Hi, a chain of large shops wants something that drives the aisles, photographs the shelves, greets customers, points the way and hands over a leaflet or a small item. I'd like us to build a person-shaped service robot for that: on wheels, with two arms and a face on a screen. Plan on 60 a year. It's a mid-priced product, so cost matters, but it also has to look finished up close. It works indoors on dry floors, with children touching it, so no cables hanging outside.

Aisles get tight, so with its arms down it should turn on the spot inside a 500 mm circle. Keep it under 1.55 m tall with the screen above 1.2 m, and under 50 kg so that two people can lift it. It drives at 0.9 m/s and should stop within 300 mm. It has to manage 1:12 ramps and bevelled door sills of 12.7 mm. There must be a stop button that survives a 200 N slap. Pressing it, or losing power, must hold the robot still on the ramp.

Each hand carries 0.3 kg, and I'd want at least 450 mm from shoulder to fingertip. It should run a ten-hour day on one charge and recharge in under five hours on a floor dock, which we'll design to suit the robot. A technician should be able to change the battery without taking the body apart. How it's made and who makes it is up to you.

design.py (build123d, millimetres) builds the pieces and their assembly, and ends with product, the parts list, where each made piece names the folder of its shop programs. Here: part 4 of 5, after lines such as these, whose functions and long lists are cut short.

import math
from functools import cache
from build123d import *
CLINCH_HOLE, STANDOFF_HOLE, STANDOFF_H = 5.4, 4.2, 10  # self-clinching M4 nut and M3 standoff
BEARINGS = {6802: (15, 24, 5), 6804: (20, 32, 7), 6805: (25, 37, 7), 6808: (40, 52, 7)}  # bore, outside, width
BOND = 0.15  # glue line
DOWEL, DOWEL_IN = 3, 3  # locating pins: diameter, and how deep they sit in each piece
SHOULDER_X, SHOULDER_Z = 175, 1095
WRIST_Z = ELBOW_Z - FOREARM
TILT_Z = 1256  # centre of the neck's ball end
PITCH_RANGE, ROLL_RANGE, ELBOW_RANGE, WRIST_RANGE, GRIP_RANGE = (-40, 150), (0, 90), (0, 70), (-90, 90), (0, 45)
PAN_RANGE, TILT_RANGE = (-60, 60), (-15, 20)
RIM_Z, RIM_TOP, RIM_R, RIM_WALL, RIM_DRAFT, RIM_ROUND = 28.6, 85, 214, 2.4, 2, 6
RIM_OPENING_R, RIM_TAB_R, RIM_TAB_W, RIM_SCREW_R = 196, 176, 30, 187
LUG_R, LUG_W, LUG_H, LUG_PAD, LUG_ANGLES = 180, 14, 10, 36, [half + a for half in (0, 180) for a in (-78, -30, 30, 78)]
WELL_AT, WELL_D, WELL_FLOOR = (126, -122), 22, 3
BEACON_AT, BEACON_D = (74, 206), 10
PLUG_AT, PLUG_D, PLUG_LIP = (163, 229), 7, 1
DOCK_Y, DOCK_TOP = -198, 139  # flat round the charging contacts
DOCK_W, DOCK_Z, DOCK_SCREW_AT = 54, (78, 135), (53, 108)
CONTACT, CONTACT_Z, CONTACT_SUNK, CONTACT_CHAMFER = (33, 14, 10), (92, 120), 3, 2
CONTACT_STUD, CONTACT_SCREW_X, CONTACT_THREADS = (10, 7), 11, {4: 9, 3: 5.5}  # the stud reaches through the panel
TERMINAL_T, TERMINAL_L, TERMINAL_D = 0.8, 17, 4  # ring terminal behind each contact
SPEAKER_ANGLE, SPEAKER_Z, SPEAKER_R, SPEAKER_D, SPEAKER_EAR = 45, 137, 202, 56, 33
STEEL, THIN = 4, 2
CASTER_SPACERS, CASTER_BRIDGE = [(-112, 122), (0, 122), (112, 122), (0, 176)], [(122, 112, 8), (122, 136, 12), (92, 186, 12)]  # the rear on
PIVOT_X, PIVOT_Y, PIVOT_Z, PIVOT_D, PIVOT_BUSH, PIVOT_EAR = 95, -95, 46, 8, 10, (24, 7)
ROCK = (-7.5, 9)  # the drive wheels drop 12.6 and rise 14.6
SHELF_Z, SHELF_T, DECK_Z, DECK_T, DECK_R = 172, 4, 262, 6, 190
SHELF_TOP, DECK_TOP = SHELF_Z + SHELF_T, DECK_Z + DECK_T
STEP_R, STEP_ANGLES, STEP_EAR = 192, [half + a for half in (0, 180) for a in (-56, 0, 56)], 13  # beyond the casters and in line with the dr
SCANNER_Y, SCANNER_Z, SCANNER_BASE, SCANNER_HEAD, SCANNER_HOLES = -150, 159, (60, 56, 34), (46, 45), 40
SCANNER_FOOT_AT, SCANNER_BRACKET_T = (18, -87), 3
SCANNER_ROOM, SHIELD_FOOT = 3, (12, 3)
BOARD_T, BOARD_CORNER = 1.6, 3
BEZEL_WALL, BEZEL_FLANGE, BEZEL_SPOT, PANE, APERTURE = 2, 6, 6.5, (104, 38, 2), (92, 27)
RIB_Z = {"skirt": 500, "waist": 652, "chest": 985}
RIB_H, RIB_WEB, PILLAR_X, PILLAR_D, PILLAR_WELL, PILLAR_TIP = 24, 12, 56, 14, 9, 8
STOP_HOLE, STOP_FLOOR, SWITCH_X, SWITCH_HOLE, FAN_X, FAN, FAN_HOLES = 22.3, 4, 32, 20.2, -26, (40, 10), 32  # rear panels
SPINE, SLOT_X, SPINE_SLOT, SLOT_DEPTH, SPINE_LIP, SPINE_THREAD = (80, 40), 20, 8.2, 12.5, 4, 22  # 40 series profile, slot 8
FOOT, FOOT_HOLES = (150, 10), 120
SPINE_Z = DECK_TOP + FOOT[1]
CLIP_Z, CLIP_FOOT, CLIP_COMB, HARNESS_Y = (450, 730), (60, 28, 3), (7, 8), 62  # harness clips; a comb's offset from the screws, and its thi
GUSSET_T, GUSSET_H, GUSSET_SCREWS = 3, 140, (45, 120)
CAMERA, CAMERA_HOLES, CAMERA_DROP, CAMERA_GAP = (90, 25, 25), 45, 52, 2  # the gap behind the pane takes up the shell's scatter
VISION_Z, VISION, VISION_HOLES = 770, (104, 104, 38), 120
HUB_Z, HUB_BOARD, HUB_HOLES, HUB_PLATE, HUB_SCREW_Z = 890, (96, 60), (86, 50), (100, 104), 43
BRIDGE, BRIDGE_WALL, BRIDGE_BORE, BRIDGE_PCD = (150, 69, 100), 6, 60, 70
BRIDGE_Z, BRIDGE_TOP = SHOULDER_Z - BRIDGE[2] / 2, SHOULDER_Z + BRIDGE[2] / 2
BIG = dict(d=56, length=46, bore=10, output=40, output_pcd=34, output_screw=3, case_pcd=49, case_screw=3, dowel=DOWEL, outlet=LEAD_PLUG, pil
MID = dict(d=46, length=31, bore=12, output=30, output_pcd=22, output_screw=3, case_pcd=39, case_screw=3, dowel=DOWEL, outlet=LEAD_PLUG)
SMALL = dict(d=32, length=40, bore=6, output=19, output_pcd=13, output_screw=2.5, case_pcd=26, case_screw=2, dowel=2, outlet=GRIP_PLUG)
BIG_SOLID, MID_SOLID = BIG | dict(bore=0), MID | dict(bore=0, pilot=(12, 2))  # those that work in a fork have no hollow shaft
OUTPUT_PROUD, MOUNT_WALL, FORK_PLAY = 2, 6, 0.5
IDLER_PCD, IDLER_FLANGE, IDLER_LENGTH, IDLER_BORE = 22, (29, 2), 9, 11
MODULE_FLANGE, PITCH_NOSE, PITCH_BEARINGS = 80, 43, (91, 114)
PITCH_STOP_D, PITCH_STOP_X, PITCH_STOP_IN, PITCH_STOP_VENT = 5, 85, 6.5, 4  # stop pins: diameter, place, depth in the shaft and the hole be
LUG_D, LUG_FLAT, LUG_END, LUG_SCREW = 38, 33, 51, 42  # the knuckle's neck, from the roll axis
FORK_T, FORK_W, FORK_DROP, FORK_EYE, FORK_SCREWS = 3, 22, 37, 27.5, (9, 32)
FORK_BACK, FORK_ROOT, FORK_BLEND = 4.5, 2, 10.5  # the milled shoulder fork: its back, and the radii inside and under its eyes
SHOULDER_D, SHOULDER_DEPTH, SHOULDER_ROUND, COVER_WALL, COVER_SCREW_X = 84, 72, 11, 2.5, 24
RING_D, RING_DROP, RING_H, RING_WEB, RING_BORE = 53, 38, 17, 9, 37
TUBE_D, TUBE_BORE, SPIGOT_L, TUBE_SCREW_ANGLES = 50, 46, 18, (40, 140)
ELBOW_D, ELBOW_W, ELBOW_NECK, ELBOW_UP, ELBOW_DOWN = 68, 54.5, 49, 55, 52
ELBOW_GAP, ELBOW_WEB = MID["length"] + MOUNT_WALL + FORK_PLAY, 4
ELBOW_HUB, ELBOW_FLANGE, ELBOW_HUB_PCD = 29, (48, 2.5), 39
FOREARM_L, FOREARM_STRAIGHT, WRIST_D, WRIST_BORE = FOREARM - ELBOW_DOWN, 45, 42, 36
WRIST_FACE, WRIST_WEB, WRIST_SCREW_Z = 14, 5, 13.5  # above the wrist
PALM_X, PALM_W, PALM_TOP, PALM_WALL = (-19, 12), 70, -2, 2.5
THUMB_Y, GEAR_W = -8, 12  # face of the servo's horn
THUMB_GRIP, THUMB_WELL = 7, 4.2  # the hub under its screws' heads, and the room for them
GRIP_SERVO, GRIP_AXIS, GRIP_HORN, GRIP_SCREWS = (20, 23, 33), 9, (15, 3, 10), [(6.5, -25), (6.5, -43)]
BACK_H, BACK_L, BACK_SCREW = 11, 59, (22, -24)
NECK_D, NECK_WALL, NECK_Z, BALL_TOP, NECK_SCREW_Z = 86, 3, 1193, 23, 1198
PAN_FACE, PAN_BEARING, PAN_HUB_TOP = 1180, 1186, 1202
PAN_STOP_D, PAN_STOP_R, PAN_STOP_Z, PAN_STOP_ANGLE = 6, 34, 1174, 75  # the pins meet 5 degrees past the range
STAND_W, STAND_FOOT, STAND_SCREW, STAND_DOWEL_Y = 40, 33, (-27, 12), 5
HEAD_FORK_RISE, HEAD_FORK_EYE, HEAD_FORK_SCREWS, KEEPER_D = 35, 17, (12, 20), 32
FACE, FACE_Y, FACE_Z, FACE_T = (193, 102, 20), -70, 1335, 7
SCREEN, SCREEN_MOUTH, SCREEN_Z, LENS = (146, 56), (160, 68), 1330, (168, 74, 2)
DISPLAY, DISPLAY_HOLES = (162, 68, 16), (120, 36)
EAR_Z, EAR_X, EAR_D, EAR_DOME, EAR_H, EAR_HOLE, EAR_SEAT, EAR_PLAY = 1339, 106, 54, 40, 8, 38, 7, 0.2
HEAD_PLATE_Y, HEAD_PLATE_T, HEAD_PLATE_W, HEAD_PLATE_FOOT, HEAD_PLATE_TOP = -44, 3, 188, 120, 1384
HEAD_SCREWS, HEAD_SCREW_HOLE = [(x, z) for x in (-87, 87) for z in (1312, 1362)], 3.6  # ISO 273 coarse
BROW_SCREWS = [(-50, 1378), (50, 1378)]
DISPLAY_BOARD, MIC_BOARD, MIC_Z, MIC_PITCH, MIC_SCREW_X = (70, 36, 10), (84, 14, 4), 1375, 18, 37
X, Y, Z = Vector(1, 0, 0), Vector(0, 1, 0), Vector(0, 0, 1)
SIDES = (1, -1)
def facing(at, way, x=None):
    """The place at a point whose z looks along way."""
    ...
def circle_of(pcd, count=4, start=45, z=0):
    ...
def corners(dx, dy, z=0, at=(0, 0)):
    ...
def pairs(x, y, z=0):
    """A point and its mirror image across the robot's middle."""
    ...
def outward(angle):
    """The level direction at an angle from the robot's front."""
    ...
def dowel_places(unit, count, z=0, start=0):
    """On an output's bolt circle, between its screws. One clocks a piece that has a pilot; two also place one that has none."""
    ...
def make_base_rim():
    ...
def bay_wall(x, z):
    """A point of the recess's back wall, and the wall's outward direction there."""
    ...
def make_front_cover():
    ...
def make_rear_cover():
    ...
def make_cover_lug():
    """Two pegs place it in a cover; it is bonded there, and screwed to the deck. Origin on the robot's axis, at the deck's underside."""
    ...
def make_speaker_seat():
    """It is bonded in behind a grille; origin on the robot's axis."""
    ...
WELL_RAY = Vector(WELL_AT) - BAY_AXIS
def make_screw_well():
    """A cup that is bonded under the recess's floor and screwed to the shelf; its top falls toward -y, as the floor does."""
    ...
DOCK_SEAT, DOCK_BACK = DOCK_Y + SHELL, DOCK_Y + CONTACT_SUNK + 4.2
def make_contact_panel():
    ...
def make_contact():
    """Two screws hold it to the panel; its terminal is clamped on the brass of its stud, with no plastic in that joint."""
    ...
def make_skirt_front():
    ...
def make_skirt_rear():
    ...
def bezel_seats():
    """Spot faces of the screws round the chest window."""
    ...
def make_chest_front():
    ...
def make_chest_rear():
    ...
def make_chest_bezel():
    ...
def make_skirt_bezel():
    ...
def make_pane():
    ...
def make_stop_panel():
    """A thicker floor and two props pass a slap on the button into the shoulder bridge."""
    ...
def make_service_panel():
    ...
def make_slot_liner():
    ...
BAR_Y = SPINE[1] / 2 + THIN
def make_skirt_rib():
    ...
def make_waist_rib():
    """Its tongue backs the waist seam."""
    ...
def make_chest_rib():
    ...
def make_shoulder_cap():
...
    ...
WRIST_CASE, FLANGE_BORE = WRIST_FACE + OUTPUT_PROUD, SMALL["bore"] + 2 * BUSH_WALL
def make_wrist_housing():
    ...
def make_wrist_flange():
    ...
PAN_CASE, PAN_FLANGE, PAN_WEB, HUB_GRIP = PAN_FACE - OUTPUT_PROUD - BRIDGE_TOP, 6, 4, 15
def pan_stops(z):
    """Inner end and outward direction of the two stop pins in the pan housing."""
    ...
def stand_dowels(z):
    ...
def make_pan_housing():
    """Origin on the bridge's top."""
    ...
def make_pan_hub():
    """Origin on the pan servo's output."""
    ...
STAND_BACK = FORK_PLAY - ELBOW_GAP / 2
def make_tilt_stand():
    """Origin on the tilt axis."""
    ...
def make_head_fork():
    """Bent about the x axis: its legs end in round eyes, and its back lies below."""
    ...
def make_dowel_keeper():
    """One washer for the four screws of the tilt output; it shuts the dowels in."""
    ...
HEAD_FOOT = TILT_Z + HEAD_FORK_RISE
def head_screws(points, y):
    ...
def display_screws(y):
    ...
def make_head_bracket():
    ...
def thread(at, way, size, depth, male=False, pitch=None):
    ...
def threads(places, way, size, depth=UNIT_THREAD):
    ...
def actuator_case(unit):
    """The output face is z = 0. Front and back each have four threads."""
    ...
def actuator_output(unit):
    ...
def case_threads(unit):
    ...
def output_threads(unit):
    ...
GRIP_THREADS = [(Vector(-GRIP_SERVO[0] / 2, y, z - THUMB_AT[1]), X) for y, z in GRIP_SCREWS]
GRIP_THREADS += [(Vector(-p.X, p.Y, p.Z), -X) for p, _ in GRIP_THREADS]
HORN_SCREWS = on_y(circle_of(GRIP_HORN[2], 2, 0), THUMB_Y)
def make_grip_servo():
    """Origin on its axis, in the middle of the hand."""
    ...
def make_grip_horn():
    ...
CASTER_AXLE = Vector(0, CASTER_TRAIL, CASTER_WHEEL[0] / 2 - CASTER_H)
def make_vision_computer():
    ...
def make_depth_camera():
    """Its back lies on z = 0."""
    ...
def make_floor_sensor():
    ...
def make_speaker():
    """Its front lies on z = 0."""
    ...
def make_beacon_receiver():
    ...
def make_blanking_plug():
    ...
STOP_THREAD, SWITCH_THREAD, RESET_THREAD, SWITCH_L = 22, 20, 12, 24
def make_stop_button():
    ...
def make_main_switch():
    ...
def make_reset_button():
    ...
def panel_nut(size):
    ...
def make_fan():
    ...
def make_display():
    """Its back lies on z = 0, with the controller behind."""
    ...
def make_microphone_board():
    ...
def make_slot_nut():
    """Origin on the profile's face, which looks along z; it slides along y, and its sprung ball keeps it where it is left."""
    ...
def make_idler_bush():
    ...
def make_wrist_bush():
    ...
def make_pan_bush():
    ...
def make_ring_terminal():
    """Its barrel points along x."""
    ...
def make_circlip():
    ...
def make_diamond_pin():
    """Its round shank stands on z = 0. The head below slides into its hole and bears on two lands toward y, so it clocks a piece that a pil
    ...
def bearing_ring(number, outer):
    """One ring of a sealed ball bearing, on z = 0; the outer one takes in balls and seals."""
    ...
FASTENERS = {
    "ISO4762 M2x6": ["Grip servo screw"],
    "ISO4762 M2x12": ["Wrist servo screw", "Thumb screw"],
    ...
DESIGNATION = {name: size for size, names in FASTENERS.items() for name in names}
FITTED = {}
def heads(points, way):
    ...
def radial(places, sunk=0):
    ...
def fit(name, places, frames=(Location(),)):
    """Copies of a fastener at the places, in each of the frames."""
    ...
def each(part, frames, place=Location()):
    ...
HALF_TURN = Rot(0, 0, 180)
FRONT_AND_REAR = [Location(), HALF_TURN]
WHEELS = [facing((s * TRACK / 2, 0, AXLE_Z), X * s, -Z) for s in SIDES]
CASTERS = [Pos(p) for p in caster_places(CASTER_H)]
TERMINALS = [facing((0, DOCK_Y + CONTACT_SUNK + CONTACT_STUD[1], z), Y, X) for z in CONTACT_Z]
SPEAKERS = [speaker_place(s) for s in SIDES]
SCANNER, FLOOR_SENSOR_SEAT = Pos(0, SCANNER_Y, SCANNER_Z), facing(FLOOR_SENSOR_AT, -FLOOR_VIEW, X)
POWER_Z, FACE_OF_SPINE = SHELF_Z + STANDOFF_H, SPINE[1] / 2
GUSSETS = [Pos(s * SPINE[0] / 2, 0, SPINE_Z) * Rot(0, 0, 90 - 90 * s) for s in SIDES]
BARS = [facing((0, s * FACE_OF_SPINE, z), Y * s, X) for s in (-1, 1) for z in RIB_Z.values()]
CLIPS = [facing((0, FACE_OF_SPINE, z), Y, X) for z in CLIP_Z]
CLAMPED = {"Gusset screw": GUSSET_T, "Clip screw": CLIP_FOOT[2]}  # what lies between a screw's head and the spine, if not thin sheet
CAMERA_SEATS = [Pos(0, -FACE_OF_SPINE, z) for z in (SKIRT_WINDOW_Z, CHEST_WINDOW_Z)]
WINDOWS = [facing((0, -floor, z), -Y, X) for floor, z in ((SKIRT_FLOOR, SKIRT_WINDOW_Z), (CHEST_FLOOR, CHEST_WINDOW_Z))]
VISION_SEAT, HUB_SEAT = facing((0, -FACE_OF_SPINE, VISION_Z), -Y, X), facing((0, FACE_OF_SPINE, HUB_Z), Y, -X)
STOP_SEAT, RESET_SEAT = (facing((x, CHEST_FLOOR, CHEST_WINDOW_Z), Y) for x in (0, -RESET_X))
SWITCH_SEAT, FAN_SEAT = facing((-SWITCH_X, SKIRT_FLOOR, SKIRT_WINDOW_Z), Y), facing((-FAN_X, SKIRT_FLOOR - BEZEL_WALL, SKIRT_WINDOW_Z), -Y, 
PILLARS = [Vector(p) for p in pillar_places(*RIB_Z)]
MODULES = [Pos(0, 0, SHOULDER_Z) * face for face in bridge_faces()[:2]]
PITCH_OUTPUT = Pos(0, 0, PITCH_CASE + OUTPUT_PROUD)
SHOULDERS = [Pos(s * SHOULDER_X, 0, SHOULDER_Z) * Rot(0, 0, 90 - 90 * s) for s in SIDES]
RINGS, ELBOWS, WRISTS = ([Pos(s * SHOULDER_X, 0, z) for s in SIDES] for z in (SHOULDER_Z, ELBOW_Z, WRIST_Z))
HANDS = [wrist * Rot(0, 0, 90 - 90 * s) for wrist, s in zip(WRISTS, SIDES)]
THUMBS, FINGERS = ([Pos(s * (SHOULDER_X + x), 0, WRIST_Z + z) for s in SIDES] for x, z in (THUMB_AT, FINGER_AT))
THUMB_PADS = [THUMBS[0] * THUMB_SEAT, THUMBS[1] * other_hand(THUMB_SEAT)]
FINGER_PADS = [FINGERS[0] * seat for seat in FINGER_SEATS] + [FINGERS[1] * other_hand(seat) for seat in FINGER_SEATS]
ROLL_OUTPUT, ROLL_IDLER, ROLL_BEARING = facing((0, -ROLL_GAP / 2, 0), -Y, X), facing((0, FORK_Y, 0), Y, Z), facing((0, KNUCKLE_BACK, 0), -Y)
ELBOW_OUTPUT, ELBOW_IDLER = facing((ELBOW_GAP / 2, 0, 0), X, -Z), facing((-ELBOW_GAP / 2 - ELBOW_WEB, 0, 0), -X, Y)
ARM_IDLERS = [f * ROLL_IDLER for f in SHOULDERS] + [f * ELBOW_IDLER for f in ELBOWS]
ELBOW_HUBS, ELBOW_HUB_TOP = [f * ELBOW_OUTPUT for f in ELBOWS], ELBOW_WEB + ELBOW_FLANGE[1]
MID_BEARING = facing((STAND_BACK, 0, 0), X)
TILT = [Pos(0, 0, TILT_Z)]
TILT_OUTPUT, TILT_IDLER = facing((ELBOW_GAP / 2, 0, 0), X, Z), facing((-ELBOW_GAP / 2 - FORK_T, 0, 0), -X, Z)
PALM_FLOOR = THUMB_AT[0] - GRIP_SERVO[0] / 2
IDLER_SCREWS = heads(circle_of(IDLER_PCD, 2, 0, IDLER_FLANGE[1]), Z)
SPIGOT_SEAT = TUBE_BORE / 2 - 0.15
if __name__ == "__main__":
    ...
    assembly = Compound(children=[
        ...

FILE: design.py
        *fit("Scanner bracket screw", heads(pairs(*SCANNER_FOOT_AT, SHELF_TOP + SCANNER_BRACKET_T + SHIELD_FOOT[1]), Z)),  # Scanner bracket screw
        *each(make_deck_spacer(), [Pos(p) for p in post_places(SHELF_TOP)]),  # Deck spacer
        Pos(0, 0, DECK_Z) * make_deck(),  # Deck-1
        *fit("Deck screw", heads(post_places(DECK_TOP), Z)),  # Deck screw
        # base covers
        Pos(0, 0, 0) * make_front_cover(),  # Front cover-1
        HALF_TURN * make_rear_cover(),  # Rear cover-1
        *each(make_cover_lug(), [Pos(0, 0, DECK_Z) * Rot(0, 0, a) for a in LUG_ANGLES]),  # Cover lug
        *each(make_screw_well(), [Pos(s * WELL_AT[0], WELL_AT[1], SHELF_TOP) * Rot(0, 0, s * WELL_RAY.get_angle(-Y)) for s in SIDES]),  # Screw well
        *each(make_speaker_seat(), [Pos(0, 0, SPEAKER_Z) * Rot(0, 0, s * SPEAKER_ANGLE) for s in SIDES]),  # Speaker seat
        *fit("Cover insert", heads([outward(a) * LUG_R + Z * DECK_Z for a in LUG_ANGLES], Z)),  # Cover insert
        *fit("Cover screw", heads([outward(a) * LUG_R + Z * DECK_TOP for a in LUG_ANGLES], Z)),  # Cover screw
        *fit("Well screw", heads(pairs(*WELL_AT, SHELF_TOP + WELL_FLOOR), Z)),  # Well screw
        Pos(0, 0, 0) * make_base_rim(),  # Base rim-1
        *fit("Rim screw", heads(circle_of(2 * RIM_SCREW_R, z=RIM_Z), -Z)),  # Rim screw
        Pos(0, 0, 0) * make_contact_panel(),  # Contact panel-1
        *fit("Contact panel insert", heads(pairs(DOCK_SCREW_AT[0], DOCK_SEAT, DOCK_SCREW_AT[1]), -Y)),  # Contact panel insert
        *fit("Contact panel screw", heads(pairs(DOCK_SCREW_AT[0], DOCK_Y, DOCK_SCREW_AT[1]), -Y)),  # Contact panel screw
        *each(make_contact(), [facing((0, DOCK_Y + CONTACT_SUNK, z), -Y, X) for z in CONTACT_Z]),  # Contact
        *fit("Contact fixing screw", heads([p for z in CONTACT_Z for p in pairs(CONTACT_SCREW_X, DOCK_BACK, z)], Y)),  # Contact fixing screw
        *each(make_ring_terminal(), TERMINALS),  # Ring terminal
        *fit("Contact screw", [Pos(0, 0, TERMINAL_T)], TERMINALS),  # Contact screw
        *each(make_speaker(), SPEAKERS),  # Speaker
        *fit("Speaker screw", heads(pairs(SPEAKER_EAR, 0, -THIN), -Z), SPEAKERS),  # Speaker screw
        *each(make_beacon_receiver(), [facing(*bay_wall(s * BEACON_AT[0], BEACON_AT[1])) for s in SIDES]),  # Beacon receiver
        *each(make_blanking_plug(), [facing(*bay_wall(s * PLUG_AT[0], PLUG_AT[1])) for s in SIDES]),  # Blanking plug
        # spine
        Pos(0, 0, SPINE_Z) * make_spine(),  # Spine-1
        Pos(0, 0, DECK_TOP) * make_spine_foot(),  # Spine foot-1
        *fit("Spine screw", heads(pairs(SLOT_X, 0, DECK_TOP), -Z)),  # Spine screw
        *fit("Spine dowel", [facing(at - way * DOWEL_IN, way) for at, way in spine_dowels()]),  # Spine dowel
        *each(make_gusset(), GUSSETS),  # Gusset
        *fit("Gusset screw", heads([(GUSSET_T, 0, z) for z in GUSSET_SCREWS], X), GUSSETS),  # Gusset screw
        *fit("Foot bolt", heads(corners(FOOT_HOLES, FOOT_HOLES, SPINE_Z + GUSSET_T), Z)),  # Foot bolt
        *fit("Foot nut", heads(corners(FOOT_HOLES, FOOT_HOLES, DECK_Z), -Z)),  # Foot nut
        *each(make_shell_bracket(), BARS),  # Shell bracket
        *fit("Shell bracket screw", heads(pairs(SLOT_X, 0, THIN), Z), BARS),  # Shell bracket screw
        *fit("Bracket nut", heads(pairs(PILLAR_X, 0), -Z), BARS[3:]),  # Bracket nut
        CAMERA_SEATS[0] * make_skirt_camera_bracket(),  # Skirt camera bracket-1
        CAMERA_SEATS[1] * make_chest_camera_bracket(),  # Chest camera bracket-1
        *fit("Camera bracket screw", heads(pairs(SLOT_X, -THIN, -CAMERA_DROP), -Y), CAMERA_SEATS),  # Camera bracket screw
        *each(make_depth_camera(), WINDOWS, Pos(0, 0, -CAMERA[1] - CAMERA_GAP)),  # Depth camera
        *fit("Camera screw", heads(pairs(CAMERA_HOLES / 2, 0, -CAMERA[1] - CAMERA_GAP - THIN), -Z), WINDOWS),  # Camera screw
        VISION_SEAT * make_vision_computer(),  # Vision computer-1
        *fit("Vision screw", heads(corners(2 * SLOT_X, VISION_HOLES, THIN), Z), [VISION_SEAT]),  # Vision screw
        HUB_SEAT * make_hub_plate(),  # Hub plate-1
        *fit("Hub plate screw", heads(corners(2 * SLOT_X, 2 * HUB_SCREW_Z, THIN), Z), [HUB_SEAT]),  # Hub plate screw
        *fit("Hub board standoff", heads(corners(*HUB_HOLES), Z), [HUB_SEAT]),  # Hub board standoff
        HUB_SEAT * Pos(0, 0, STANDOFF_H) * make_hub_board(),  # Hub board-1
        *fit("Hub board screw", heads(corners(*HUB_HOLES, STANDOFF_H + BOARD_T), Z), [HUB_SEAT]),  # Hub board screw
        *each(make_harness_clip(), CLIPS),  # Harness clip
        *fit("Clip screw", heads(pairs(SLOT_X, 0, CLIP_FOOT[2]), Z), CLIPS),  # Clip screw
        *each(make_slot_nut(), SLOT_NUTS := sorted((facing(p.position - p.z_axis.direction * CLAMPED.get(name, THIN), p.z_axis.direction, Z.cross(p.z_axis.direction))
                                               for name in FASTENERS["ISO7380 M5x12"] for p in FITTED[name]), key=lambda p: round(p.position.Z))),  # Slot nut
        Pos(0, 0, SHOULDER_Z) * make_shoulder_bridge(),  # Shoulder bridge-1
        *fit("Bridge screw", heads(pairs(SLOT_X, 0, BRIDGE_Z + BRIDGE_WALL), Z)),  # Bridge screw
        # shoulder pitch, left then right
        *each(make_pitch_housing(), MODULES),  # Pitch housing
        *fit("Pitch housing screw", heads(circle_of(BRIDGE_PCD, z=PITCH_FLANGE), Z), MODULES),  # Pitch housing screw
        *fit("Pitch stop", [facing(*place) for place in pitch_stops()], MODULES),  # Pitch stop
        *each(actuator_case(BIG), [MODULES[0] * HALF_TURN, MODULES[1]], PITCH_OUTPUT),  # Pitch actuator
        *each(actuator_output(BIG), MODULES, PITCH_OUTPUT),  # Pitch output
        *fit("Pitch actuator screw", heads(circle_of(BIG["case_pcd"], z=PITCH_FLANGE), Z), MODULES),  # Pitch actuator screw
        *each(make_pitch_shaft(), MODULES, PITCH_OUTPUT),  # Pitch shaft
        *fit("Shaft screw", heads(circle_of(BIG["output_pcd"], z=SHAFT_FLANGE), Z), [m * PITCH_OUTPUT for m in MODULES]),  # Shaft screw
        *each(make_diamond_pin(), MODULES, PITCH_OUTPUT * Pos(*dowel_places(BIG, 1))),  # Pitch dowel
        *fit("Pitch stop pin", [m * PITCH_OUTPUT * facing(at - way * PITCH_STOP_IN, way) for m, (at, way) in zip(MODULES, pitch_stop_seats())]),  # Pitch stop pin
        *each(bearing_ring(6805, True), [m * Pos(0, 0, z) for m in MODULES for z in PITCH_SEATS]),  # Pitch bearing outer
        *each(bearing_ring(6805, False), [m * Pos(0, 0, z) for m in MODULES for z in PITCH_SEATS]),  # Pitch bearing inner
        *each(make_bearing_spacer(), MODULES, Pos(0, 0, PITCH_SEATS[0] + BEARINGS[6805][2])),  # Bearing spacer
        *each(make_circlip(), MODULES, Pos(0, 0, PITCH_TIP + 0.05)),  # Circlip
        *each(make_shoulder_collar(), MODULES, Pos(0, 0, PITCH_TIP)),  # Shoulder collar
        # shoulder roll
        *each(make_shoulder_knuckle(), SHOULDERS),  # Shoulder knuckle
        *fit("Knuckle screw", [facing((-LUG_SCREW, 0, s * LUG_SEAT), Z * s) for s in SIDES], SHOULDERS),  # Knuckle screw
        *each(actuator_case(BIG_SOLID), SHOULDERS, ROLL_OUTPUT),  # Roll actuator
        *each(actuator_output(BIG_SOLID), SHOULDERS, ROLL_OUTPUT),  # Roll output
        *fit("Roll actuator screw", heads(on_y(circle_of(BIG["case_pcd"]), KNUCKLE_BACK), Y), SHOULDERS),  # Roll actuator screw
        *each(bearing_ring(6802, True), SHOULDERS, ROLL_BEARING),  # Roll bearing outer
        *each(bearing_ring(6802, False), SHOULDERS, ROLL_BEARING),  # Roll bearing inner
        *each(make_shoulder_fork(), SHOULDERS),  # Shoulder fork
        *fit("Roll output screw", heads(on_y(circle_of(BIG["output_pcd"]), -FORK_Y), -Y), SHOULDERS),  # Roll output screw
        *fit("Roll dowel", heads(dowel_places(BIG, 2, -DOWEL_IN), Z), [f * ROLL_OUTPUT for f in SHOULDERS]),  # Roll dowel
        *each(make_idler_pin(), ARM_IDLERS + [TILT[0] * TILT_IDLER]),  # Idler pin
        *each(make_idler_bush(), ARM_IDLERS),  # Idler bush
        *fit("Roll idler screw", IDLER_SCREWS, [f * ROLL_IDLER for f in SHOULDERS]),  # Roll idler screw
        *each(make_shoulder_drive_cover(), SHOULDERS),  # Shoulder drive cover
        *each(make_shoulder_idler_cover(), SHOULDERS),  # Shoulder idler cover
        *fit("Shoulder cover screw", [h for s in (-1, 1) for h in heads(pairs(COVER_SCREW_X, s * COVER_WEB), Y * s)], SHOULDERS),  # Shoulder cover screw
        *each(make_shoulder_cap(), [f * facing(Y * s * SHOULDER_DEPTH / 2, Y * s, -Z) for f in SHOULDERS for s in (-1, 1)]),  # Shoulder cap
        # upper arm and elbow
        *each(make_arm_ring(), RINGS),  # Arm ring
        *fit("Fork screw", heads(corners(*FORK_SCREWS, FORK_BACK - FORK_DROP), Z), RINGS),  # Fork screw
        *each(make_upper_tube(), ELBOWS, Pos(0, 0, ELBOW_UP)),  # Upper tube
        *fit("Ring screw", radial(radial_places(TUBE_D / 2, -RING_DROP - RING_H - SPIGOT_L / 2)), RINGS),  # Ring screw
        *each(make_elbow_knuckle(), ELBOWS),  # Elbow knuckle
        *fit("Knuckle insert", radial(radial_places(SPIGOT_SEAT, ELBOW_UP + SPIGOT_L / 2)), ELBOWS),  # Knuckle insert
        *fit("Elbow tube screw", radial(radial_places(TUBE_D / 2, ELBOW_UP + SPIGOT_L / 2)), ELBOWS),  # Elbow tube screw
        *each(actuator_case(MID_SOLID), ELBOWS, ELBOW_OUTPUT),  # Elbow servo
        *each(actuator_output(MID_SOLID), ELBOWS, ELBOW_OUTPUT),  # Elbow output
        *fit("Elbow servo screw", heads(on_x(circle_of(MID["case_pcd"]), STAND_BACK), -X), ELBOWS),  # Elbow servo screw
        *each(bearing_ring(6802, True), ELBOWS, MID_BEARING),  # Elbow bearing outer
        *each(bearing_ring(6802, False), ELBOWS, MID_BEARING),  # Elbow bearing inner
        *each(make_elbow_fork(), ELBOWS),  # Elbow fork
        *each(make_elbow_hub(), ELBOW_HUBS),  # Elbow hub
        *each(make_diamond_pin(), ELBOW_HUBS, Pos(*dowel_places(MID, 1))),  # Elbow dowel
        *fit("Elbow output screw", heads(circle_of(MID["output_pcd"], z=ELBOW_HUB_TOP), Z), ELBOW_HUBS),  # Elbow output screw
        *fit("Hub insert", heads(circle_of(ELBOW_HUB_PCD, 4, 0, ELBOW_WEB), Z), ELBOW_HUBS),  # Hub insert
        *fit("Elbow hub screw", heads(circle_of(ELBOW_HUB_PCD, 4, 0, ELBOW_HUB_TOP), Z), ELBOW_HUBS),  # Elbow hub screw
        *fit("Idler insert", heads(circle_of(IDLER_PCD, 2, 0), Z), [f * ELBOW_IDLER for f in ELBOWS]),  # Idler insert
        *fit("Elbow idler screw", IDLER_SCREWS, [f * ELBOW_IDLER for f in ELBOWS]),  # Elbow idler screw
        *each(make_elbow_cap(), [f * facing(X * s * ELBOW_W / 2, X * s, -Z) for f in ELBOWS for s in SIDES]),  # Elbow cap
        # forearm and wrist
        *fit("Fork insert", radial(radial_places(SPIGOT_SEAT, -ELBOW_DOWN - SPIGOT_L / 2)), ELBOWS),  # Fork insert
        *each(make_forearm_tube(), WRISTS),  # Forearm tube
        *fit("Forearm screw", radial(radial_places(TUBE_D / 2, FOREARM_L - SPIGOT_L / 2)), WRISTS),  # Forearm screw
        *each(make_wrist_housing(), WRISTS),  # Wrist housing
        *fit("Wrist housing screw", radial(radial_places(WRIST_SEAT, WRIST_SCREW_Z)), WRISTS),  # Wrist housing screw
        *each(actuator_case(SMALL), WRISTS, facing((0, 0, WRIST_FACE), -Z, X + Y)),  # Wrist servo
        *each(actuator_output(SMALL), WRISTS, facing((0, 0, WRIST_FACE), -Z, X)),  # Wrist output
        *fit("Wrist servo screw", heads(circle_of(SMALL["case_pcd"], 4, 0, WRIST_CASE - WRIST_WEB), -Z), WRISTS),  # Wrist servo screw
        *each(bearing_ring(6804, True), WRISTS),  # Wrist bearing outer
        *each(bearing_ring(6804, False), WRISTS),  # Wrist bearing inner
        *each(make_wrist_flange(), WRISTS),  # Wrist flange
        *each(make_wrist_bush(), WRISTS),  # Wrist bush
        *fit("Wrist dowel", heads(dowel_places(SMALL, 1, WRIST_FACE - DOWEL_IN), Z), WRISTS),  # Wrist dowel
        # hands
        WRISTS[0] * make_left_palm(),  # Left palm-1
        WRISTS[1] * make_right_palm(),  # Right palm-1
        *fit("Palm screw", heads(circle_of(SMALL["output_pcd"], z=PALM_TOP - 2 * PALM_WALL), -Z), WRISTS),  # Palm screw
        *each(make_grip_servo(), THUMBS),  # Grip servo
        *each(make_grip_horn(), THUMBS),  # Grip horn
        *fit("Grip servo screw", [facing((s * (SHOULDER_X + PALM_FLOOR - 2), y, WRIST_Z + z), -X * s) for s in SIDES for y, z in GRIP_SCREWS]),  # Grip servo screw
        THUMBS[0] * make_left_thumb(),  # Left thumb-1
        THUMBS[1] * make_right_thumb(),  # Right thumb-1
        *each(make_thumb_pad(), THUMB_PADS),  # Thumb pad
        *fit("Thumb screw", heads([p - Y * THUMB_GRIP for p in HORN_SCREWS], -Y), THUMBS),  # Thumb screw
        FINGERS[0] * make_left_fingers(),  # Left fingers-1
        FINGERS[1] * make_right_fingers(),  # Right fingers-1
        *each(make_finger_pad(), FINGER_PADS),  # Finger pad
        *fit("Finger pin", heads([(0, PALM_W / 2, 0)], -Y), FINGERS),  # Finger pin
        *each(make_hand_back(), HANDS),  # Hand back
        *fit("Hand back screw", heads([(PALM_FLOOR - 2, s * BACK_SCREW[0], BACK_SCREW[1]) for s in SIDES], -X), HANDS),  # Hand back screw
        # neck
        Pos(0, 0, BRIDGE_TOP) * make_pan_housing(),  # Pan housing-1
        *fit("Pan housing screw", heads(circle_of(BRIDGE_PCD, z=BRIDGE_TOP + PAN_FLANGE), Z)),  # Pan housing screw
        Pos(0, 0, PAN_FACE) * actuator_case(MID),  # Pan servo-1
        Pos(0, 0, PAN_FACE) * actuator_output(MID),  # Pan output-1
        *fit("Pan servo screw", heads(circle_of(MID["case_pcd"], z=BRIDGE_TOP + PAN_CASE + PAN_WEB), Z)),  # Pan servo screw
        Pos(0, 0, PAN_BEARING) * bearing_ring(6808, True),  # Pan bearing outer-1
        Pos(0, 0, PAN_BEARING) * bearing_ring(6808, False),  # Pan bearing inner-1
        Pos(0, 0, PAN_FACE) * make_pan_hub(),  # Pan hub-1
        Pos(0, 0, PAN_FACE) * make_pan_bush(),  # Pan bush-1
        *fit("Pan hub screw", heads(circle_of(MID["output_pcd"], z=PAN_FACE + HUB_GRIP), Z)),  # Pan hub screw
        *fit("Pan dowel", heads(dowel_places(MID, 1, PAN_FACE + DOWEL_IN), -Z)),  # Pan dowel
        *fit("Pan stop", [facing(*place) for place in pan_stops(PAN_STOP_Z)]),  # Pan stop
        *fit("Pan stop pin", heads([(0, -PAN_STOP_R, PAN_HUB_TOP)], -Z)),  # Pan stop pin
        *fit("Stand dowel", heads(stand_dowels(PAN_HUB_TOP - DOWEL_IN)[:1], Z)),  # Stand dowel
        facing(stand_dowels(PAN_HUB_TOP)[1], -Z, Y) * make_diamond_pin(),  # Stand diamond pin-1
        *each(make_tilt_stand(), TILT),  # Tilt stand
        *fit("Stand screw", heads([(STAND_SCREW[0], s * STAND_SCREW[1], PAN_HUB_TOP + MOUNT_WALL) for s in SIDES], Z)),  # Stand screw
        *each(actuator_case(MID_SOLID), TILT, TILT_OUTPUT),  # Tilt servo
        *each(actuator_output(MID_SOLID), TILT, TILT_OUTPUT),  # Tilt output
        *fit("Tilt servo screw", heads(on_x(circle_of(MID["case_pcd"]), STAND_BACK), -X), TILT),  # Tilt servo screw
        *each(bearing_ring(6802, True), TILT, MID_BEARING),  # Tilt bearing outer
        *each(bearing_ring(6802, False), TILT, MID_BEARING),  # Tilt bearing inner
        *each(make_head_fork(), TILT, facing((0, 0, 0), -Z, -Y)),  # Head fork
        *each(make_dowel_keeper(), TILT, TILT_OUTPUT * Pos(0, 0, FORK_T)),  # Dowel keeper
        *fit("Tilt output screw", heads(on_x(circle_of(MID["output_pcd"]), ELBOW_GAP / 2 + FORK_T + THIN), X), TILT),  # Tilt output screw
        *fit("Tilt dowel", heads(dowel_places(MID, 2, -DOWEL_IN), Z), [TILT[0] * TILT_OUTPUT]),  # Tilt dowel
        *fit("Tilt idler screw", IDLER_SCREWS, [TILT[0] * TILT_IDLER]),  # Tilt idler screw
        *each(make_neck_sleeve(), TILT),  # Neck sleeve
        *fit("Sleeve screw", radial(neck_screws(NECK_D / 2 - 0.2)), TILT),  # Sleeve screw
        # head
        Pos(0, 0, 0) * make_head_bracket(),  # Head bracket-1
        *fit("Head bracket screw", heads(corners(*HEAD_FORK_SCREWS[::-1], HEAD_FOOT + HEAD_PLATE_T), Z)),  # Head bracket screw
        facing((0, HEAD_PLATE_Y, SCREEN_Z), -Y, X) * make_display(),  # Display-1
        *fit("Display screw", heads(display_screws(HEAD_PLATE_BACK), Y)),  # Display screw
        facing((0, HEAD_PLATE_BACK, MIC_Z), Y, -X) * make_microphone_board(),  # Microphone board-1
        *fit("Microphone screw", heads(pairs(MIC_SCREW_X, HEAD_PLATE_BACK + MIC_BOARD[2], MIC_Z), Y)),  # Microphone screw
        Pos(0, 0, 0) * make_head_front(),  # Head front-1
        *fit("Head insert", heads(head_screws(HEAD_SCREWS + BROW_SCREWS, HEAD_PLATE_Y), Y)),  # Head insert
        *fit("Brow screw", heads(head_screws(BROW_SCREWS, HEAD_PLATE_BACK), Y)),  # Brow screw
        Pos(0, 0, 0) * make_face_bezel(),  # Face bezel-1
        facing((0, FACE_Y + FACE_T + BOND, SCREEN_Z), Y, X) * make_face_lens(),  # Face lens-1
        *each(make_ear(), [facing((s * EAR_X, 0, EAR_Z), X * s) for s in SIDES]),  # Ear

        Pos(0, 0, 0) * make_head_rear(),  # Head rear-1
        *fit("Head screw", heads(head_screws(HEAD_SCREWS, HEAD_SCREW_Y), Y)),  # Head screw
        # body shells
        Pos(0, 0, 0) * make_skirt_front(),  # Skirt front-1
        HALF_TURN * make_skirt_rear(),  # Skirt rear-1
        Pos(0, 0, 0) * make_chest_front(),  # Chest front-1
        HALF_TURN * make_chest_rear(),  # Chest rear-1
        *each(make_skirt_rib(), FRONT_AND_REAR),  # Skirt rib
        *each(make_waist_rib(), FRONT_AND_REAR),  # Waist rib
        *each(make_chest_rib(), FRONT_AND_REAR),  # Chest rib
        *fit("Rib insert", heads([p - Y * BAR_Y for p in PILLARS], Y)),  # Rib insert
        *fit("Front shell screw", heads([p - Y * FACE_OF_SPINE for p in PILLARS], Y)),  # Front shell screw
        *fit("Rear shell screw", heads([p + Y * (BAR_Y + PILLAR_TIP) for p in PILLARS], Y)),  # Rear shell screw
        Pos(0, 0, 0) * make_skirt_bezel(),  # Skirt bezel-1
        Pos(0, 0, 0) * make_chest_bezel(),  # Chest bezel-1
        *each(make_pane(), WINDOWS, Pos(0, 0, BOND)),  # Pane
        Pos(0, 0, 0) * make_slot_liner(),  # Slot liner-1
        FLOOR_SENSOR_SEAT * make_floor_sensor(),  # Floor sensor-1
        *fit("Floor sensor screw", heads(pairs(STEP_EAR, 0, THIN), Z), [FLOOR_SENSOR_SEAT]),  # Floor sensor screw
        HALF_TURN * make_stop_panel(),  # Stop panel-1
        *fit("Bezel insert", heads([p + Y * 2.7 for p in bezel_seats()], -Y), FRONT_AND_REAR),  # Bezel insert
        *fit("Bezel screw", heads(bezel_seats(), -Y), FRONT_AND_REAR),  # Bezel screw
        STOP_SEAT * make_stop_button(),  # Stop button-1
        STOP_SEAT * Pos(0, 0, -STOP_FLOOR - 4) * panel_nut(STOP_THREAD),  # Stop button nut-1
        RESET_SEAT * make_reset_button(),  # Reset button-1
        RESET_SEAT * Pos(0, 0, -BEZEL_WALL - 4) * panel_nut(RESET_THREAD),  # Reset button nut-1
        HALF_TURN * make_service_panel(),  # Service panel-1
        SWITCH_SEAT * make_main_switch(),  # Main switch-1
        SWITCH_SEAT * Pos(0, 0, -BEZEL_WALL - 4) * panel_nut(SWITCH_THREAD),  # Main switch nut-1
        FAN_SEAT * make_fan(),  # Fan-1
        *fit("Fan screw", heads(corners(FAN_HOLES, FAN_HOLES, -BEZEL_WALL), -Z), [FAN_SEAT]),  # Fan screw
    ])

    # ============================================================ pieces
    WHITE, BLUE, GLOSS, BLACK, ANODISED = "white paint", "#155fcf paint", "#0c0c0e paint", "black plastic", "#161619 anodised aluminium"
    ALUMINIUM, SHEET, MILD = "aluminium 6061-T6", "aluminium 5052-H32", "mild steel S235"
    MADE = [
        (MILD, "dark grey paint", ["Chassis plate", "Caster bridge", "Rocker", "Battery tray", "Battery strap", "Door bracket", "Gusset"]),
        (MILD, "zinc steel", ["Shell bracket", "Chest camera bracket", "Skirt camera bracket", "Hub plate", "Dowel keeper"]),
        ("free-cutting steel 11SMnPb30", "zinc steel", ["Spring post", "Spring cap"]),
        ("steel C45", "blackened steel", ["Pitch shaft"]),
        ("stainless steel 303", "stainless steel", ["Idler pin"]),
        ("spring steel", "spring steel", ["Rocker spring"]),
        (ALUMINIUM, "aluminium", ["Axle block", "Pivot bracket", "Caster spacer", "Post", "Deck spacer", "Deck", "Spine foot", "Shoulder bridge", "Pitch housing", "Bearing spacer", "Pan housing", "Pan hub",
                                  "Tilt stand", "Wrist housing", "Elbow hub"]),
        (ALUMINIUM, "#e6ebf0 anodised aluminium", ["Arm ring"]),
        (ALUMINIUM, ANODISED, ["Shoulder knuckle", "Wrist flange"]),
        (ALUMINIUM, BLUE, ["Upper tube", "Forearm tube"]),
        ("aluminium 6063-T6", "aluminium", ["Spine"]),
        (SHEET, "aluminium", ["Shelf", "Scanner bracket", "Head bracket"]),
        ("aluminium 7075-T6", "aluminium", ["Shoulder fork"]),
        ("structural steel S355", "zinc steel", ["Head fork"]),
        ("foam", "black foam", ["Battery pad"]),
        ("rubber", "black rubber", ["Thumb pad", "Finger pad"]),
        ("brass C360", "brass", ["Contact"]),
        ("acetal (POM)", BLACK, ["Shoulder collar"]),
        ("ABS", BLUE, ["Skirt front", "Skirt rear", "Chest front", "Chest rear"]),
        ("ABS", "white plastic", ["Base rim", "Front cover", "Rear cover"]),
        ("acrylic", "#121216 tinted clear", ["Pane"]),
        ("acrylic", "#3c4050 tinted clear", ["Face lens"]),
        ("PA12", WHITE, ["Contact panel", "Screw well", "Scanner shield", "Battery door", "Head front", "Head rear", "Ear", "Hand back"]),
        ("PA12", GLOSS, ["Shoulder drive cover", "Shoulder idler cover", "Shoulder cap", "Elbow cap", "Neck sleeve", "Face bezel"]),
        ("PA12", BLACK, ["Elbow knuckle", "Elbow fork", "Left palm", "Right palm", "Left thumb", "Right thumb", "Left fingers", "Right fingers", "Skirt bezel", "Chest bezel", "Slot liner",
                         "Stop panel", "Service panel"]),
        ("PA12", "grey plastic", ["Skirt rib", "Waist rib", "Chest rib", "Cover lug", "Speaker seat", "Harness clip"]),
        ("FR4", "green plastic", ["Power board", "Hub board"]),
    ]

    def bought(name, grams, finish="black plastic", material="ABS", threads=None):
        return {"bought": name, "grams": grams, "finish": finish, "material": material, **({"threads": threads} if threads else {})}

    def actuator(case, output, name, unit, grams):
        return {case: bought(name, grams[0], ANODISED, ALUMINIUM, case_threads(unit)), output: bought(name, grams[1], "steel", "steel C45", output_threads(unit))}

    DRIVEN = "CAN driver that shorts the windings when unpowered"
    BIG_NAME = f"servo actuator 56 x 46, 24 V 30 W brushless, strain wave 100:1, absolute encoder, {DRIVEN}"
    MID_NAME = f"bus servo 46 x 31, 24 V 15 W brushless, metal gears 250:1, magnetic encoder, {DRIVEN}"
    SMALL_NAME = "hollow-shaft bus servo 32 x 40, 24 V 5 W, metal gears 150:1, magnetic encoder, CAN driver"
    GRIP_NAME = "industrial micro servo 20 x 26 x 33 in an aluminium case, 24 V 3 W brushless, metal gears 290:1, CAN driver with current limit"
    HUB_NAME = "hub motor 140 mm, 24 V 100 W brushless, Hall sensors, encoder and spring-applied brake of 3 N m, with tyre"
    CASTER_NAME = "swivel castor 50 mm, plate 60 x 60, 40 kg"
    pieces = {name: {"folder": name.lower().replace(" ", "_"), "material": material, "finish": finish} for material, finish, names in MADE for name in names}
    pieces |= {name: {"bought": size} for name, size in DESIGNATION.items()}
    pieces["Bezel screw"]["finish"] = "blackened steel"
    pieces["Contact panel screw"]["finish"] = pieces["Well screw"]["finish"] = "zinc steel"
    for joint, number in (("Pitch", 6805), ("Roll", 6802), ("Elbow", 6802), ("Tilt", 6802), ("Wrist", 6804)):
        pieces |= {f"{joint} bearing {ring}": {"bought": f"BEARING {number}"} for ring in ("outer", "inner")}
    pieces |= {
        "Pan bearing outer": bought("ball bearing 6808-2RS 40 x 52 x 7", 22, "steel", "bearing steel 100Cr6"),
        "Pan bearing inner": bought("ball bearing 6808-2RS 40 x 52 x 7", 11, "steel", "bearing steel 100Cr6"),
        **actuator("Pitch actuator", "Pitch output", "hollow-shaft " + BIG_NAME, BIG, (320, 80)),
        **actuator("Roll actuator", "Roll output", BIG_NAME, BIG, (320, 80)),
        **actuator("Elbow servo", "Elbow output", MID_NAME, MID, (115, 35)),
        **actuator("Pan servo", "Pan output", "hollow-shaft " + MID_NAME, MID, (115, 35)),
        **actuator("Tilt servo", "Tilt output", MID_NAME, MID, (115, 35)),
        **actuator("Wrist servo", "Wrist output", SMALL_NAME, SMALL, (65, 15)),
        "Grip servo": bought(GRIP_NAME, 52, ANODISED, ALUMINIUM, [thread(at, way, 2, 6) for at, way in GRIP_THREADS]),
        "Grip horn": bought(GRIP_NAME, 2, "aluminium", ALUMINIUM, threads(HORN_SCREWS, Y, 2, 6)),
        "Hub axle": bought(HUB_NAME, 1600, "steel", "steel C45"),
        "Hub wheel": bought(HUB_NAME, 1300, "black rubber", ALUMINIUM),
        "Caster plate": bought(CASTER_NAME, 90, "zinc steel", MILD),
        "Caster fork": bought(CASTER_NAME, 80, "zinc steel", MILD),
        "Caster wheel": bought(CASTER_NAME, 45, "dark grey plastic", "PA6"),
        **{name: bought("diamond locating pin 3 x 6, hardened, shank u6", 0.3, "steel", "bearing steel 100Cr6") for name in ("Pitch dowel", "Elbow dowel", "Stand diamond pin")},
        "Pivot bush": bought("flanged plain bush 8 x 10 x 11.5", 1, "dark grey plastic", "acetal (POM)"),
        "Pivot screw": bought("shoulder screw ISO 7379 8 x 12, M6", 12, "blackened steel", "alloy steel 42CrMo4", [thread((0, 0, 0), -Z, 6, 9.5, True)]),
        "Idler bush": bought("nylon cable bush 11 x 9 x 11", 0.4, material="PA6"),
        "Wrist bush": bought("nylon cable bush 8 x 6 x 16", 0.4, material="PA6"),
        "Pan bush": bought("nylon cable bush 14 x 12 x 15", 0.7, material="PA6"),
        "Ring terminal": bought("crimped ring terminal M4, 2.5 mm2", 1, "copper", "copper"),
        "Circlip": bought("circlip DIN 471 25 x 1.2", 2, "blackened steel", "spring steel") | {"flexible": True},
        "Slot nut": bought("T-slot nut M5 with sprung ball, slot 8", 11, "zinc steel", MILD, [thread((0, 0, -1.5), -Z, 5, 8)]),
        "Battery": bought("LiFePO4 battery pack 25.6 V 35 Ah, 30 A, with handle, protection board, thermistor and a charge gauge on CAN", 7400, "#2a4f8f plastic"),
        "Navigation computer": bought("fanless navigation computer 12 V 12 W, with inertial sensor, radio, CAN, analogue inputs and audio amplifier", 620, "dark grey paint", ALUMINIUM),
        "Vision computer": bought("fanless vision computer 12 V 15 W, with USB 3, Ethernet and CAN", 560, "dark grey paint", ALUMINIUM),
        "Wheel driver": bought("dual hub motor driver 24 V, 2 x 15 A peak, CAN, stall detection, two safe-torque-off inputs; its two brake outputs drop when either input, its supply or its bus fails", 430, "black paint", ALUMINIUM),
        "Scanner": bought("laser scanner 270 deg, 5 V 2.5 W", 190, threads=threads(corners(SCANNER_HOLES, SCANNER_HOLES), Z, 3)),
        "Depth camera": bought("USB depth camera 90 x 25 x 25, 5 V 2 W", 75, "black paint", ALUMINIUM, threads(pairs(CAMERA_HOLES / 2, 0), Z, 3, 6)),
        "Step sensor": bought("infrared step sensor 5 V 0.1 W, for a bus chain", 6),
        "Floor sensor": bought("time-of-flight floor sensor, 8 x 8 zones, 45 deg, 30 Hz, 5 V 0.4 W", 8),
        "Beacon receiver": bought("infrared dock beacon receiver 10 mm, 5 V", 2),
        "Blanking plug": bought("blanking plug 7 mm", 0.3),
        "Speaker": bought("speaker 56 mm, 4 ohm 3 W", 38),
        "Stop button": bought("emergency stop button 22 mm, latching, 3 NC, 24 V 3 A", 45, "red plastic", threads=[thread((0, 0, 0), -Z, STOP_THREAD, 10, True, 1.5)]),
        "Stop button nut": bought("panel nut M22 x 1.5", 3, threads=[thread((0, 0, 0), Z, STOP_THREAD, 4, pitch=1.5)]),
        "Reset button": bought("push button 12 mm, 1 NO, 36 V 5 A", 10, "blue plastic", threads=[thread((0, 0, 0), -Z, RESET_THREAD, 10, True, 0.75)]),
        "Reset button nut": bought("panel nut M12 x 0.75", 2, threads=[thread((0, 0, 0), Z, RESET_THREAD, 4, pitch=0.75)]),
        "Main switch": bought("main switch 20 mm, 32 V 40 A", 30, threads=[thread((0, 0, 0), -Z, SWITCH_THREAD, 10, True, 1)]),
        "Main switch nut": bought("panel nut M20 x 1", 3, threads=[thread((0, 0, 0), Z, SWITCH_THREAD, 4, pitch=1)]),
        "Fan": bought("fan 40 x 10, 12 V 1 W", 14, threads=threads(corners(FAN_HOLES, FAN_HOLES), Z, 3, FAN[1])),
        "Display": bought("bar display 6.2 inch with USB controller on a four-pole socket, 5 V 3 W", 150, "#3c4050 plastic", threads=threads(corners(*DISPLAY_HOLES), Z, 3, 6)),
        "Microphone board": bought("USB microphone array, 4 microphones, 5 V 0.3 W", 6, "green plastic", "FR4"),
    }

    # ============================================================ bodies and joints
    IN_A_SET = {"Pitch bearing outer": 2, "Pitch bearing inner": 2, "Shoulder cap": 2, "Elbow cap": 2, "Finger pad": len(FINGER_SEATS), "Caster spacer": len(CASTER_SPACERS)}

    def of(k, *names, sets=2):
        """The copies of the named pieces in set k: the left or right arm, the front or rear of a pair."""
        counts = {name: len(FITTED[name]) // sets if name in FITTED else IN_A_SET.get(name, 1) for name in names}
        return [f"{name}-{k * n + i + 1}" for name, n in counts.items() for i in range(n)]

    def every(*names):
        return of(0, *names, sets=1)

    def numbered(name, *numbers):
        return [f"{name}-{n}" for n in numbers]

    def hinge(name, on, moves, at, axis, span=None, **more):
        return {"name": name, "type": "hinge", "on": on, "moves": moves, "at": list(Vector(at)), "axis": list(axis), **({"range": list(span)} if span else {}), **more}

    def drive(joint, k, case, output, rated, peak, speed, brake=False):
        return {"joint": joint, "by": of(k, case, output), "rated": rated, "peak": peak, "speed": speed, "brake": brake}

    bodies = {
        "base": [],
        "rocker": [*every("Rocker", "Pivot nut", "Axle block screw"), *(copy for k in range(2) for copy in of(k, "Pivot screw", "Axle block", "Hub axle"))],
        "neck": every("Pan output", "Pan bearing inner", "Pan hub", "Pan bush", "Pan hub screw", "Tilt stand", "Stand screw", "Tilt servo", "Tilt servo screw", "Tilt bearing outer", "Neck sleeve",
                      "Sleeve screw", "Pan dowel", "Pan stop pin", "Stand dowel", "Stand diamond pin"),
        "head": ["Idler pin-5", *numbered("Ear", 1, 2), *every("Tilt output", "Tilt bearing inner", "Head fork", "Dowel keeper", "Tilt output screw", "Tilt dowel", "Tilt idler screw", "Head bracket", "Head bracket screw",
                 "Display", "Display screw", "Microphone board", "Microphone screw", "Head front", "Head insert", "Brow screw", "Face bezel", "Face lens", "Head rear", "Head screw")],
    }
    joints = [
        hinge("rocker", "base", "rocker", (0, PIVOT_Y, PIVOT_Z), X, ROCK),  # the wheels drop only where a sill or ramp lifts the body
        hinge("neck pan", "base", "neck", (0, 0, PAN_BEARING), Z, PAN_RANGE),
        hinge("head tilt", "neck", "head", (0, 0, TILT_Z), -X, TILT_RANGE),
    ]
    drives = [drive("neck pan", 0, "Pan servo", "Pan output", 4, 8, 60), drive("head tilt", 0, "Tilt servo", "Tilt output", 4, 8, 45)]
    couples, tools = [], []
    CORNERS = [f"{end} {side}" for end in ("front", "rear") for side in ("left", "right")]
    for k, end in enumerate(CORNERS):
        bodies |= {f"{end} caster fork": of(k, "Caster fork"), f"{end} caster wheel": of(k, "Caster wheel")}
        joints += [hinge(f"{end} swivel", "base", f"{end} caster fork", CASTERS[k].position, Z),
                   hinge(f"{end} caster", f"{end} caster fork", f"{end} caster wheel", CASTERS[k].position + CASTER_AXLE, X)]
    for k, (s, side) in enumerate(zip(SIDES, ("left", "right"))):
        own = side.capitalize()
        bodies |= {
            f"{side} wheel": of(k, "Hub wheel"),
            f"{side} shoulder": of(k, "Pitch output", "Pitch shaft", "Shaft screw", "Pitch dowel", "Pitch bearing inner", "Circlip", "Shoulder knuckle", "Knuckle screw", "Roll actuator", "Roll actuator screw",
                                   "Roll bearing outer", "Pitch stop pin"),
            f"{side} upper arm": of(k, "Roll output", "Roll bearing inner", "Shoulder fork", "Roll output screw", "Idler pin", "Idler bush", "Roll idler screw", "Shoulder drive cover", "Shoulder idler cover",
                                    "Shoulder cover screw", "Shoulder cap", "Arm ring", "Fork screw", "Upper tube", "Ring screw", "Elbow knuckle", "Knuckle insert", "Elbow tube screw",
                                    "Elbow servo", "Elbow servo screw", "Elbow bearing outer", "Roll dowel"),
            f"{side} forearm": of(k + 2, "Idler pin", "Idler bush") + of(k, "Elbow output", "Elbow bearing inner", "Elbow fork", "Elbow output screw", "Idler insert", "Elbow idler screw", "Elbow cap",
                                                           "Fork insert", "Forearm tube", "Forearm screw", "Wrist housing", "Wrist housing screw", "Wrist servo", "Wrist servo screw",
                                                           "Wrist bearing outer", "Elbow hub", "Elbow dowel", "Hub insert", "Elbow hub screw"),
            f"{side} hand": [f"{own} palm-1", *of(k, "Wrist output", "Wrist bearing inner", "Wrist flange", "Wrist bush", "Wrist dowel", "Palm screw", "Grip servo", "Grip servo screw", "Finger pin", "Hand back",
                                                  "Hand back screw")],
            f"{side} thumb": [f"{own} thumb-1", *of(k, "Grip horn", "Thumb screw", "Thumb pad")],
            f"{side} fingers": [f"{own} fingers-1", *of(k, "Finger pad")],
        }
        joints += [
            hinge(f"{side} wheel", "rocker", f"{side} wheel", WHEELS[k].position, X),
            hinge(f"{side} shoulder pitch", "base", f"{side} shoulder", (s * PITCH_BEARINGS[1], 0, SHOULDER_Z), -X, PITCH_RANGE),
            hinge(f"{side} shoulder roll", f"{side} shoulder", f"{side} upper arm", SHOULDERS[k].position, -Y * s, ROLL_RANGE),
            hinge(f"{side} elbow", f"{side} upper arm", f"{side} forearm", ELBOWS[k].position, -X, ELBOW_RANGE),
            hinge(f"{side} forearm roll", f"{side} forearm", f"{side} hand", WRISTS[k].position, Z * s, WRIST_RANGE),
            hinge(f"{side} grip", f"{side} hand", f"{side} thumb", THUMBS[k].position + Y * THUMB_Y, Y * s, GRIP_RANGE),
            hinge(f"{side} fingers", f"{side} hand", f"{side} fingers", FINGERS[k].position, Y * s, (-GRIP_RANGE[1], -GRIP_RANGE[0])),
        ]
        drives += [
            drive(f"{side} wheel", k, "Hub axle", "Hub wheel", 4, 12, 960, brake=True),
            drive(f"{side} shoulder pitch", k, "Pitch actuator", "Pitch output", 8, 18, 90),
            drive(f"{side} shoulder roll", k, "Roll actuator", "Roll output", 8, 18, 60),
            drive(f"{side} elbow", k, "Elbow servo", "Elbow output", 4, 8, 90),
            drive(f"{side} forearm roll", k, "Wrist servo", "Wrist output", 1, 2, 90),
            drive(f"{side} grip", k, "Grip servo", "Grip horn", 0.5, 0.9, 40),
        ]
        couples.append({"follows": f"{side} fingers", "drive": f"{side} grip", "ratio": -1, "between": [f"{own} fingers-1", f"{own} thumb-1"]})
        tools.append({"on": f"{own} palm-1", "at": list(THUMB_PADS[k].position), "payload_kg": 0.3})

    # ============================================================ joins
    def joined(copies, host, how):
        return [[copy, host, how] for copy in copies]

    LUGS = {"Front cover-1": numbered("Cover lug", 1, 2, 3, 4), "Rear cover-1": numbered("Cover lug", 5, 6, 7, 8)}
    joins = [
        *([f"Idler bush-{n}", f"Idler pin-{n}", "glue"] for n in (1, 2, 3, 4)), ["Pan bush-1", "Pan hub-1", "glue"],
        *([lug, cover, "glue"] for cover, lugs in LUGS.items() for lug in lugs),
        *([insert, insert.replace("insert", "lug"), "press"] for insert in every("Cover insert")),
        *joined(every("Contact panel insert"), "Contact panel-1", "press"),
        *joined([copy for k in range(2) for copy in of(k, "Beacon receiver", "Blanking plug", "Screw well", "Speaker seat")], "Front cover-1", "glue"),
        *joined(every("Power board standoff"), "Shelf-1", "press"),
        *joined(every("Hub board standoff"), "Hub plate-1", "press"),
        *joined(every("Head insert"), "Head front-1", "press"),
        *joined(every("Tray nut"), "Battery tray-1", "press"), ["Battery pad-1", "Battery tray-1", "glue"],
        *joined(every("Spine dowel"), "Spine-1", "press"),
        *joined(every("Pan stop"), "Pan housing-1", "press"),
        *joined(every("Pan dowel", "Pan stop pin", "Stand dowel", "Stand diamond pin"), "Pan hub-1", "press"),
        *joined(["Skirt rib-1", "Skirt bezel-1", "Slot liner-1"], "Skirt front-1", "glue"),
        *joined(["Skirt rib-2", "Service panel-1"], "Skirt rear-1", "glue"),
        *joined(["Waist rib-1", "Chest rib-1"], "Chest front-1", "glue"),
        *joined(["Waist rib-2", "Chest rib-2"], "Chest rear-1", "glue"),
        *joined(of(0, "Bezel insert"), "Chest bezel-1", "press"),
        *joined(of(1, "Bezel insert"), "Stop panel-1", "press"),
        ["Pane-1", "Skirt bezel-1", "glue"], ["Pane-2", "Chest bezel-1", "glue"], ["Face lens-1", "Face bezel-1", "glue"], ["Face bezel-1", "Head front-1", "glue"],
        ["Pan bearing outer-1", "Pan housing-1", "press"], ["Tilt bearing outer-1", "Tilt stand-1", "press"],
    ]
    for k, name in enumerate(RIB_Z):
        joins += joined(of(k, "Rib insert", sets=3), f"{name.capitalize()} rib-1", "press") + joined(of(k, "Bracket nut", sets=3), f"Shell bracket-{k + 4}", "press")
    for k, own in enumerate(("Left", "Right")):
        for guest, host, how in (("Hub axle", "Axle block", "clamp"), ("Pivot bush", "Pivot bracket", "press"), ("Pitch bearing outer", "Pitch housing", "press"),
                                 ("Hub insert", "Elbow fork", "press"), ("Shoulder collar", "Pitch housing", "press"), ("Circlip", "Pitch shaft", "snap"),
                                 ("Roll bearing outer", "Shoulder knuckle", "press"), ("Elbow bearing outer", "Elbow knuckle", "glue"), ("Knuckle insert", "Elbow knuckle", "press"),
                                 ("Fork insert", "Elbow fork", "press"), ("Idler insert", "Elbow fork", "press"), ("Elbow cap", "Elbow fork", "snap"),
                                 ("Wrist bearing outer", "Wrist housing", "press"), ("Wrist bush", "Wrist flange", "glue"),
                                 ("Pitch stop", "Pitch housing", "press"), ("Pitch stop pin", "Pitch shaft", "press"),
                                 ("Pitch dowel", "Pitch shaft", "press"), ("Elbow dowel", "Elbow hub", "press"), ("Wrist dowel", "Wrist flange", "press")):
            joins += joined(of(k, guest), f"{host}-{k + 1}", how)
        joins += [[cap, cover, "snap"] for cap, cover in zip(of(k, "Shoulder cap"), of(k, "Shoulder drive cover", "Shoulder idler cover"))]
        joins += [[f"Finger pin-{k + 1}", f"{own} palm-1", "glue"], [f"Thumb pad-{k + 1}", f"{own} thumb-1", "glue"], *joined(of(k, "Finger pad"), f"{own} fingers-1", "glue")]

    # ============================================================ order of assembly
    def put(copies, way=None, travel=0):
        step = {"put": [copies] if isinstance(copies, str) else list(copies)}
        return [step | {"from": [round(v, 4) for v in way], "travel": travel} if way else step]

    def screw(name, k=0, sets=1, travel=None):
        """Steps that bring a set of fasteners in along their own axes."""
        ways, length = {}, float((DESIGNATION[name] + "x10").split("x")[1])
        for copy in of(k, name, sets=sets):
            way = FITTED[name][int(copy.rpartition("-")[2]) - 1].z_axis.direction
            ways.setdefault(tuple(round(v, 4) for v in way), []).append(copy)
        return [step for way, copies in ways.items() for step in put(copies, Vector(way) * (-1 if "STANDOFF" in DESIGNATION[name] else 1), travel or length + 2)]

    def group(name, steps, way, travel):
        """Steps done on the bench, then the group goes in as one."""
        return [{"group": name, "steps": steps}, *put("@" + name, way, travel)]

    def casters(k):
        pair = [step for n in (2 * k, 2 * k + 1) for step in put(of(n, "Caster plate", "Caster fork", "Caster wheel"), -Z, 80)]
        return put(of(k, "Caster bridge")) + pair + screw("Caster screw", k, 2) + screw("Caster nut", k, 2)

    rocker = [
        *put("Rocker-1"), *put(of(0, "Hub axle", "Hub wheel"), Z, 90), *put(of(1, "Hub axle", "Hub wheel"), Z, 90), *put(numbered("Axle block", 1, 2), Z, 80), *screw("Axle block screw"),
        *(step for k, s in enumerate(SIDES) for step in (
            *group(f"pivot bracket {k + 1}", put(of(k, "Pivot bracket")) + put(of(k, "Pivot bush"), -X * s, 15), X * s, 20), *put(of(k, "Pivot screw"), X * s, 25))),
        *screw("Pivot nut"),
    ]
    running_gear = [
        *put("Chassis plate-1"), *put(numbered("Spring post", 1, 2), Z, 20), *group("rocker", rocker, Z, 150), *screw("Pivot bracket screw"),
        *put(numbered("Rocker spring", 1, 2), Z, 80), *put(numbered("Spring cap", 1, 2), Z, 60), *screw("Spring screw"),
        *put(numbered("Step sensor", *range(1, len(STEP_ANGLES) + 1)), Z, 30), *screw("Step sensor screw"),
        *(step for k in range(2) for step in (*put(of(k, "Caster spacer"), Z, 20), *group(f"casters {k + 1}", casters(k), Z, 150))), *screw("Caster bridge screw"),
        *put(numbered("Post", 1, 2, 3, 4), Z, 140), *screw("Post screw"),
    ]
    shelf = [
        *put("Shelf-1"), *screw("Power board standoff"), *put("Power board-1", Z, 20), *screw("Power board screw"),
        *put(["Navigation computer-1", "Wheel driver-1"], Z, 50), *screw("Shelf unit screw"),
        *group("scanner", [*put("Scanner bracket-1"), *put("Scanner-1", Z, 40), *screw("Scanner screw")], Z, 70), *put("Scanner shield-1", Z, 70), *screw("Scanner bracket screw"),
        *put("Door bracket-1", Z, 30), *screw("Door bracket screw"),
        *group("tray", [*put("Battery tray-1"), *screw("Tray nut"), *put("Battery pad-1", Y, 20)], -Z, 30), *screw("Tray screw"),
    ]

    def with_lugs(k, cover):
        lugs = [step for lug, angle in zip(LUGS[cover], LUG_ANGLES[4 * k:]) for step in put(lug, -outward(angle), 30)]
        return [*put(cover), *lugs, *screw("Cover insert", k, 2)]

    front_cover = [
        *with_lugs(0, "Front cover-1"), *put(numbered("Screw well", 1, 2), -Z, 20),
        *group("contacts", [*put("Contact panel-1"), *screw("Contact panel insert"), *put(numbered("Contact", 1, 2), -Y, 15), *screw("Contact fixing screw"),
                            *put(numbered("Ring terminal", 1, 2), Y, 10), *screw("Contact screw")], Y, 40), *screw("Contact panel screw"),
        *(step for k, s in enumerate(SIDES) for step in (
            *put(of(k, "Speaker seat"), -outward(s * SPEAKER_ANGLE), 20), *put(of(k, "Speaker"), -outward(s * SPEAKER_ANGLE), 20), *screw("Speaker screw", k, 2),
            *put(of(k, "Beacon receiver"), bay_wall(s * BEACON_AT[0], 0)[1], 15), *put(of(k, "Blanking plug"), bay_wall(s * PLUG_AT[0], 0)[1], 10))),
    ]
    mast = [
        *put("Spine-1"), *screw("Spine dowel"), *put("Spine foot-1", -Z, 20), *screw("Spine screw"), *put("Deck-1", -Z, 30),
        *(step for k, nut in enumerate(SLOT_NUTS) for step in put(f"Slot nut-{k + 1}", Z, round(BRIDGE_Z - nut.position.Z) + 15)),
        *put("Gusset-1", X, 50), *put("Gusset-2", -X, 50), *screw("Gusset screw"), *screw("Foot bolt"), *screw("Foot nut", travel=15),
    ]
    spine_fittings = [
        *put(numbered("Shell bracket", 1, 2, 3), -Y, 30), *screw("Shell bracket screw", 0, 2),
        *group("hub", [*put("Hub plate-1"), *screw("Hub board standoff"), *put("Hub board-1", Y, 20), *screw("Hub board screw")], Y, 40), *screw("Hub plate screw"),
        *put("Vision computer-1", -Y, 40), *screw("Vision screw"), *put(numbered("Harness clip", 1, 2), Y, 40), *screw("Clip screw"),
        *put("Shoulder bridge-1", Z, 30), *screw("Bridge screw"),
        *(step for k, name in enumerate(("Skirt", "Chest")) for step in (
            *group(f"{name.lower()} camera", [*put(f"{name} camera bracket-1"), *put(of(k, "Depth camera"), -Y, 20), *screw("Camera screw", k, 2)], -Y, 60), *screw("Camera bracket screw", k, 2))),
    ]
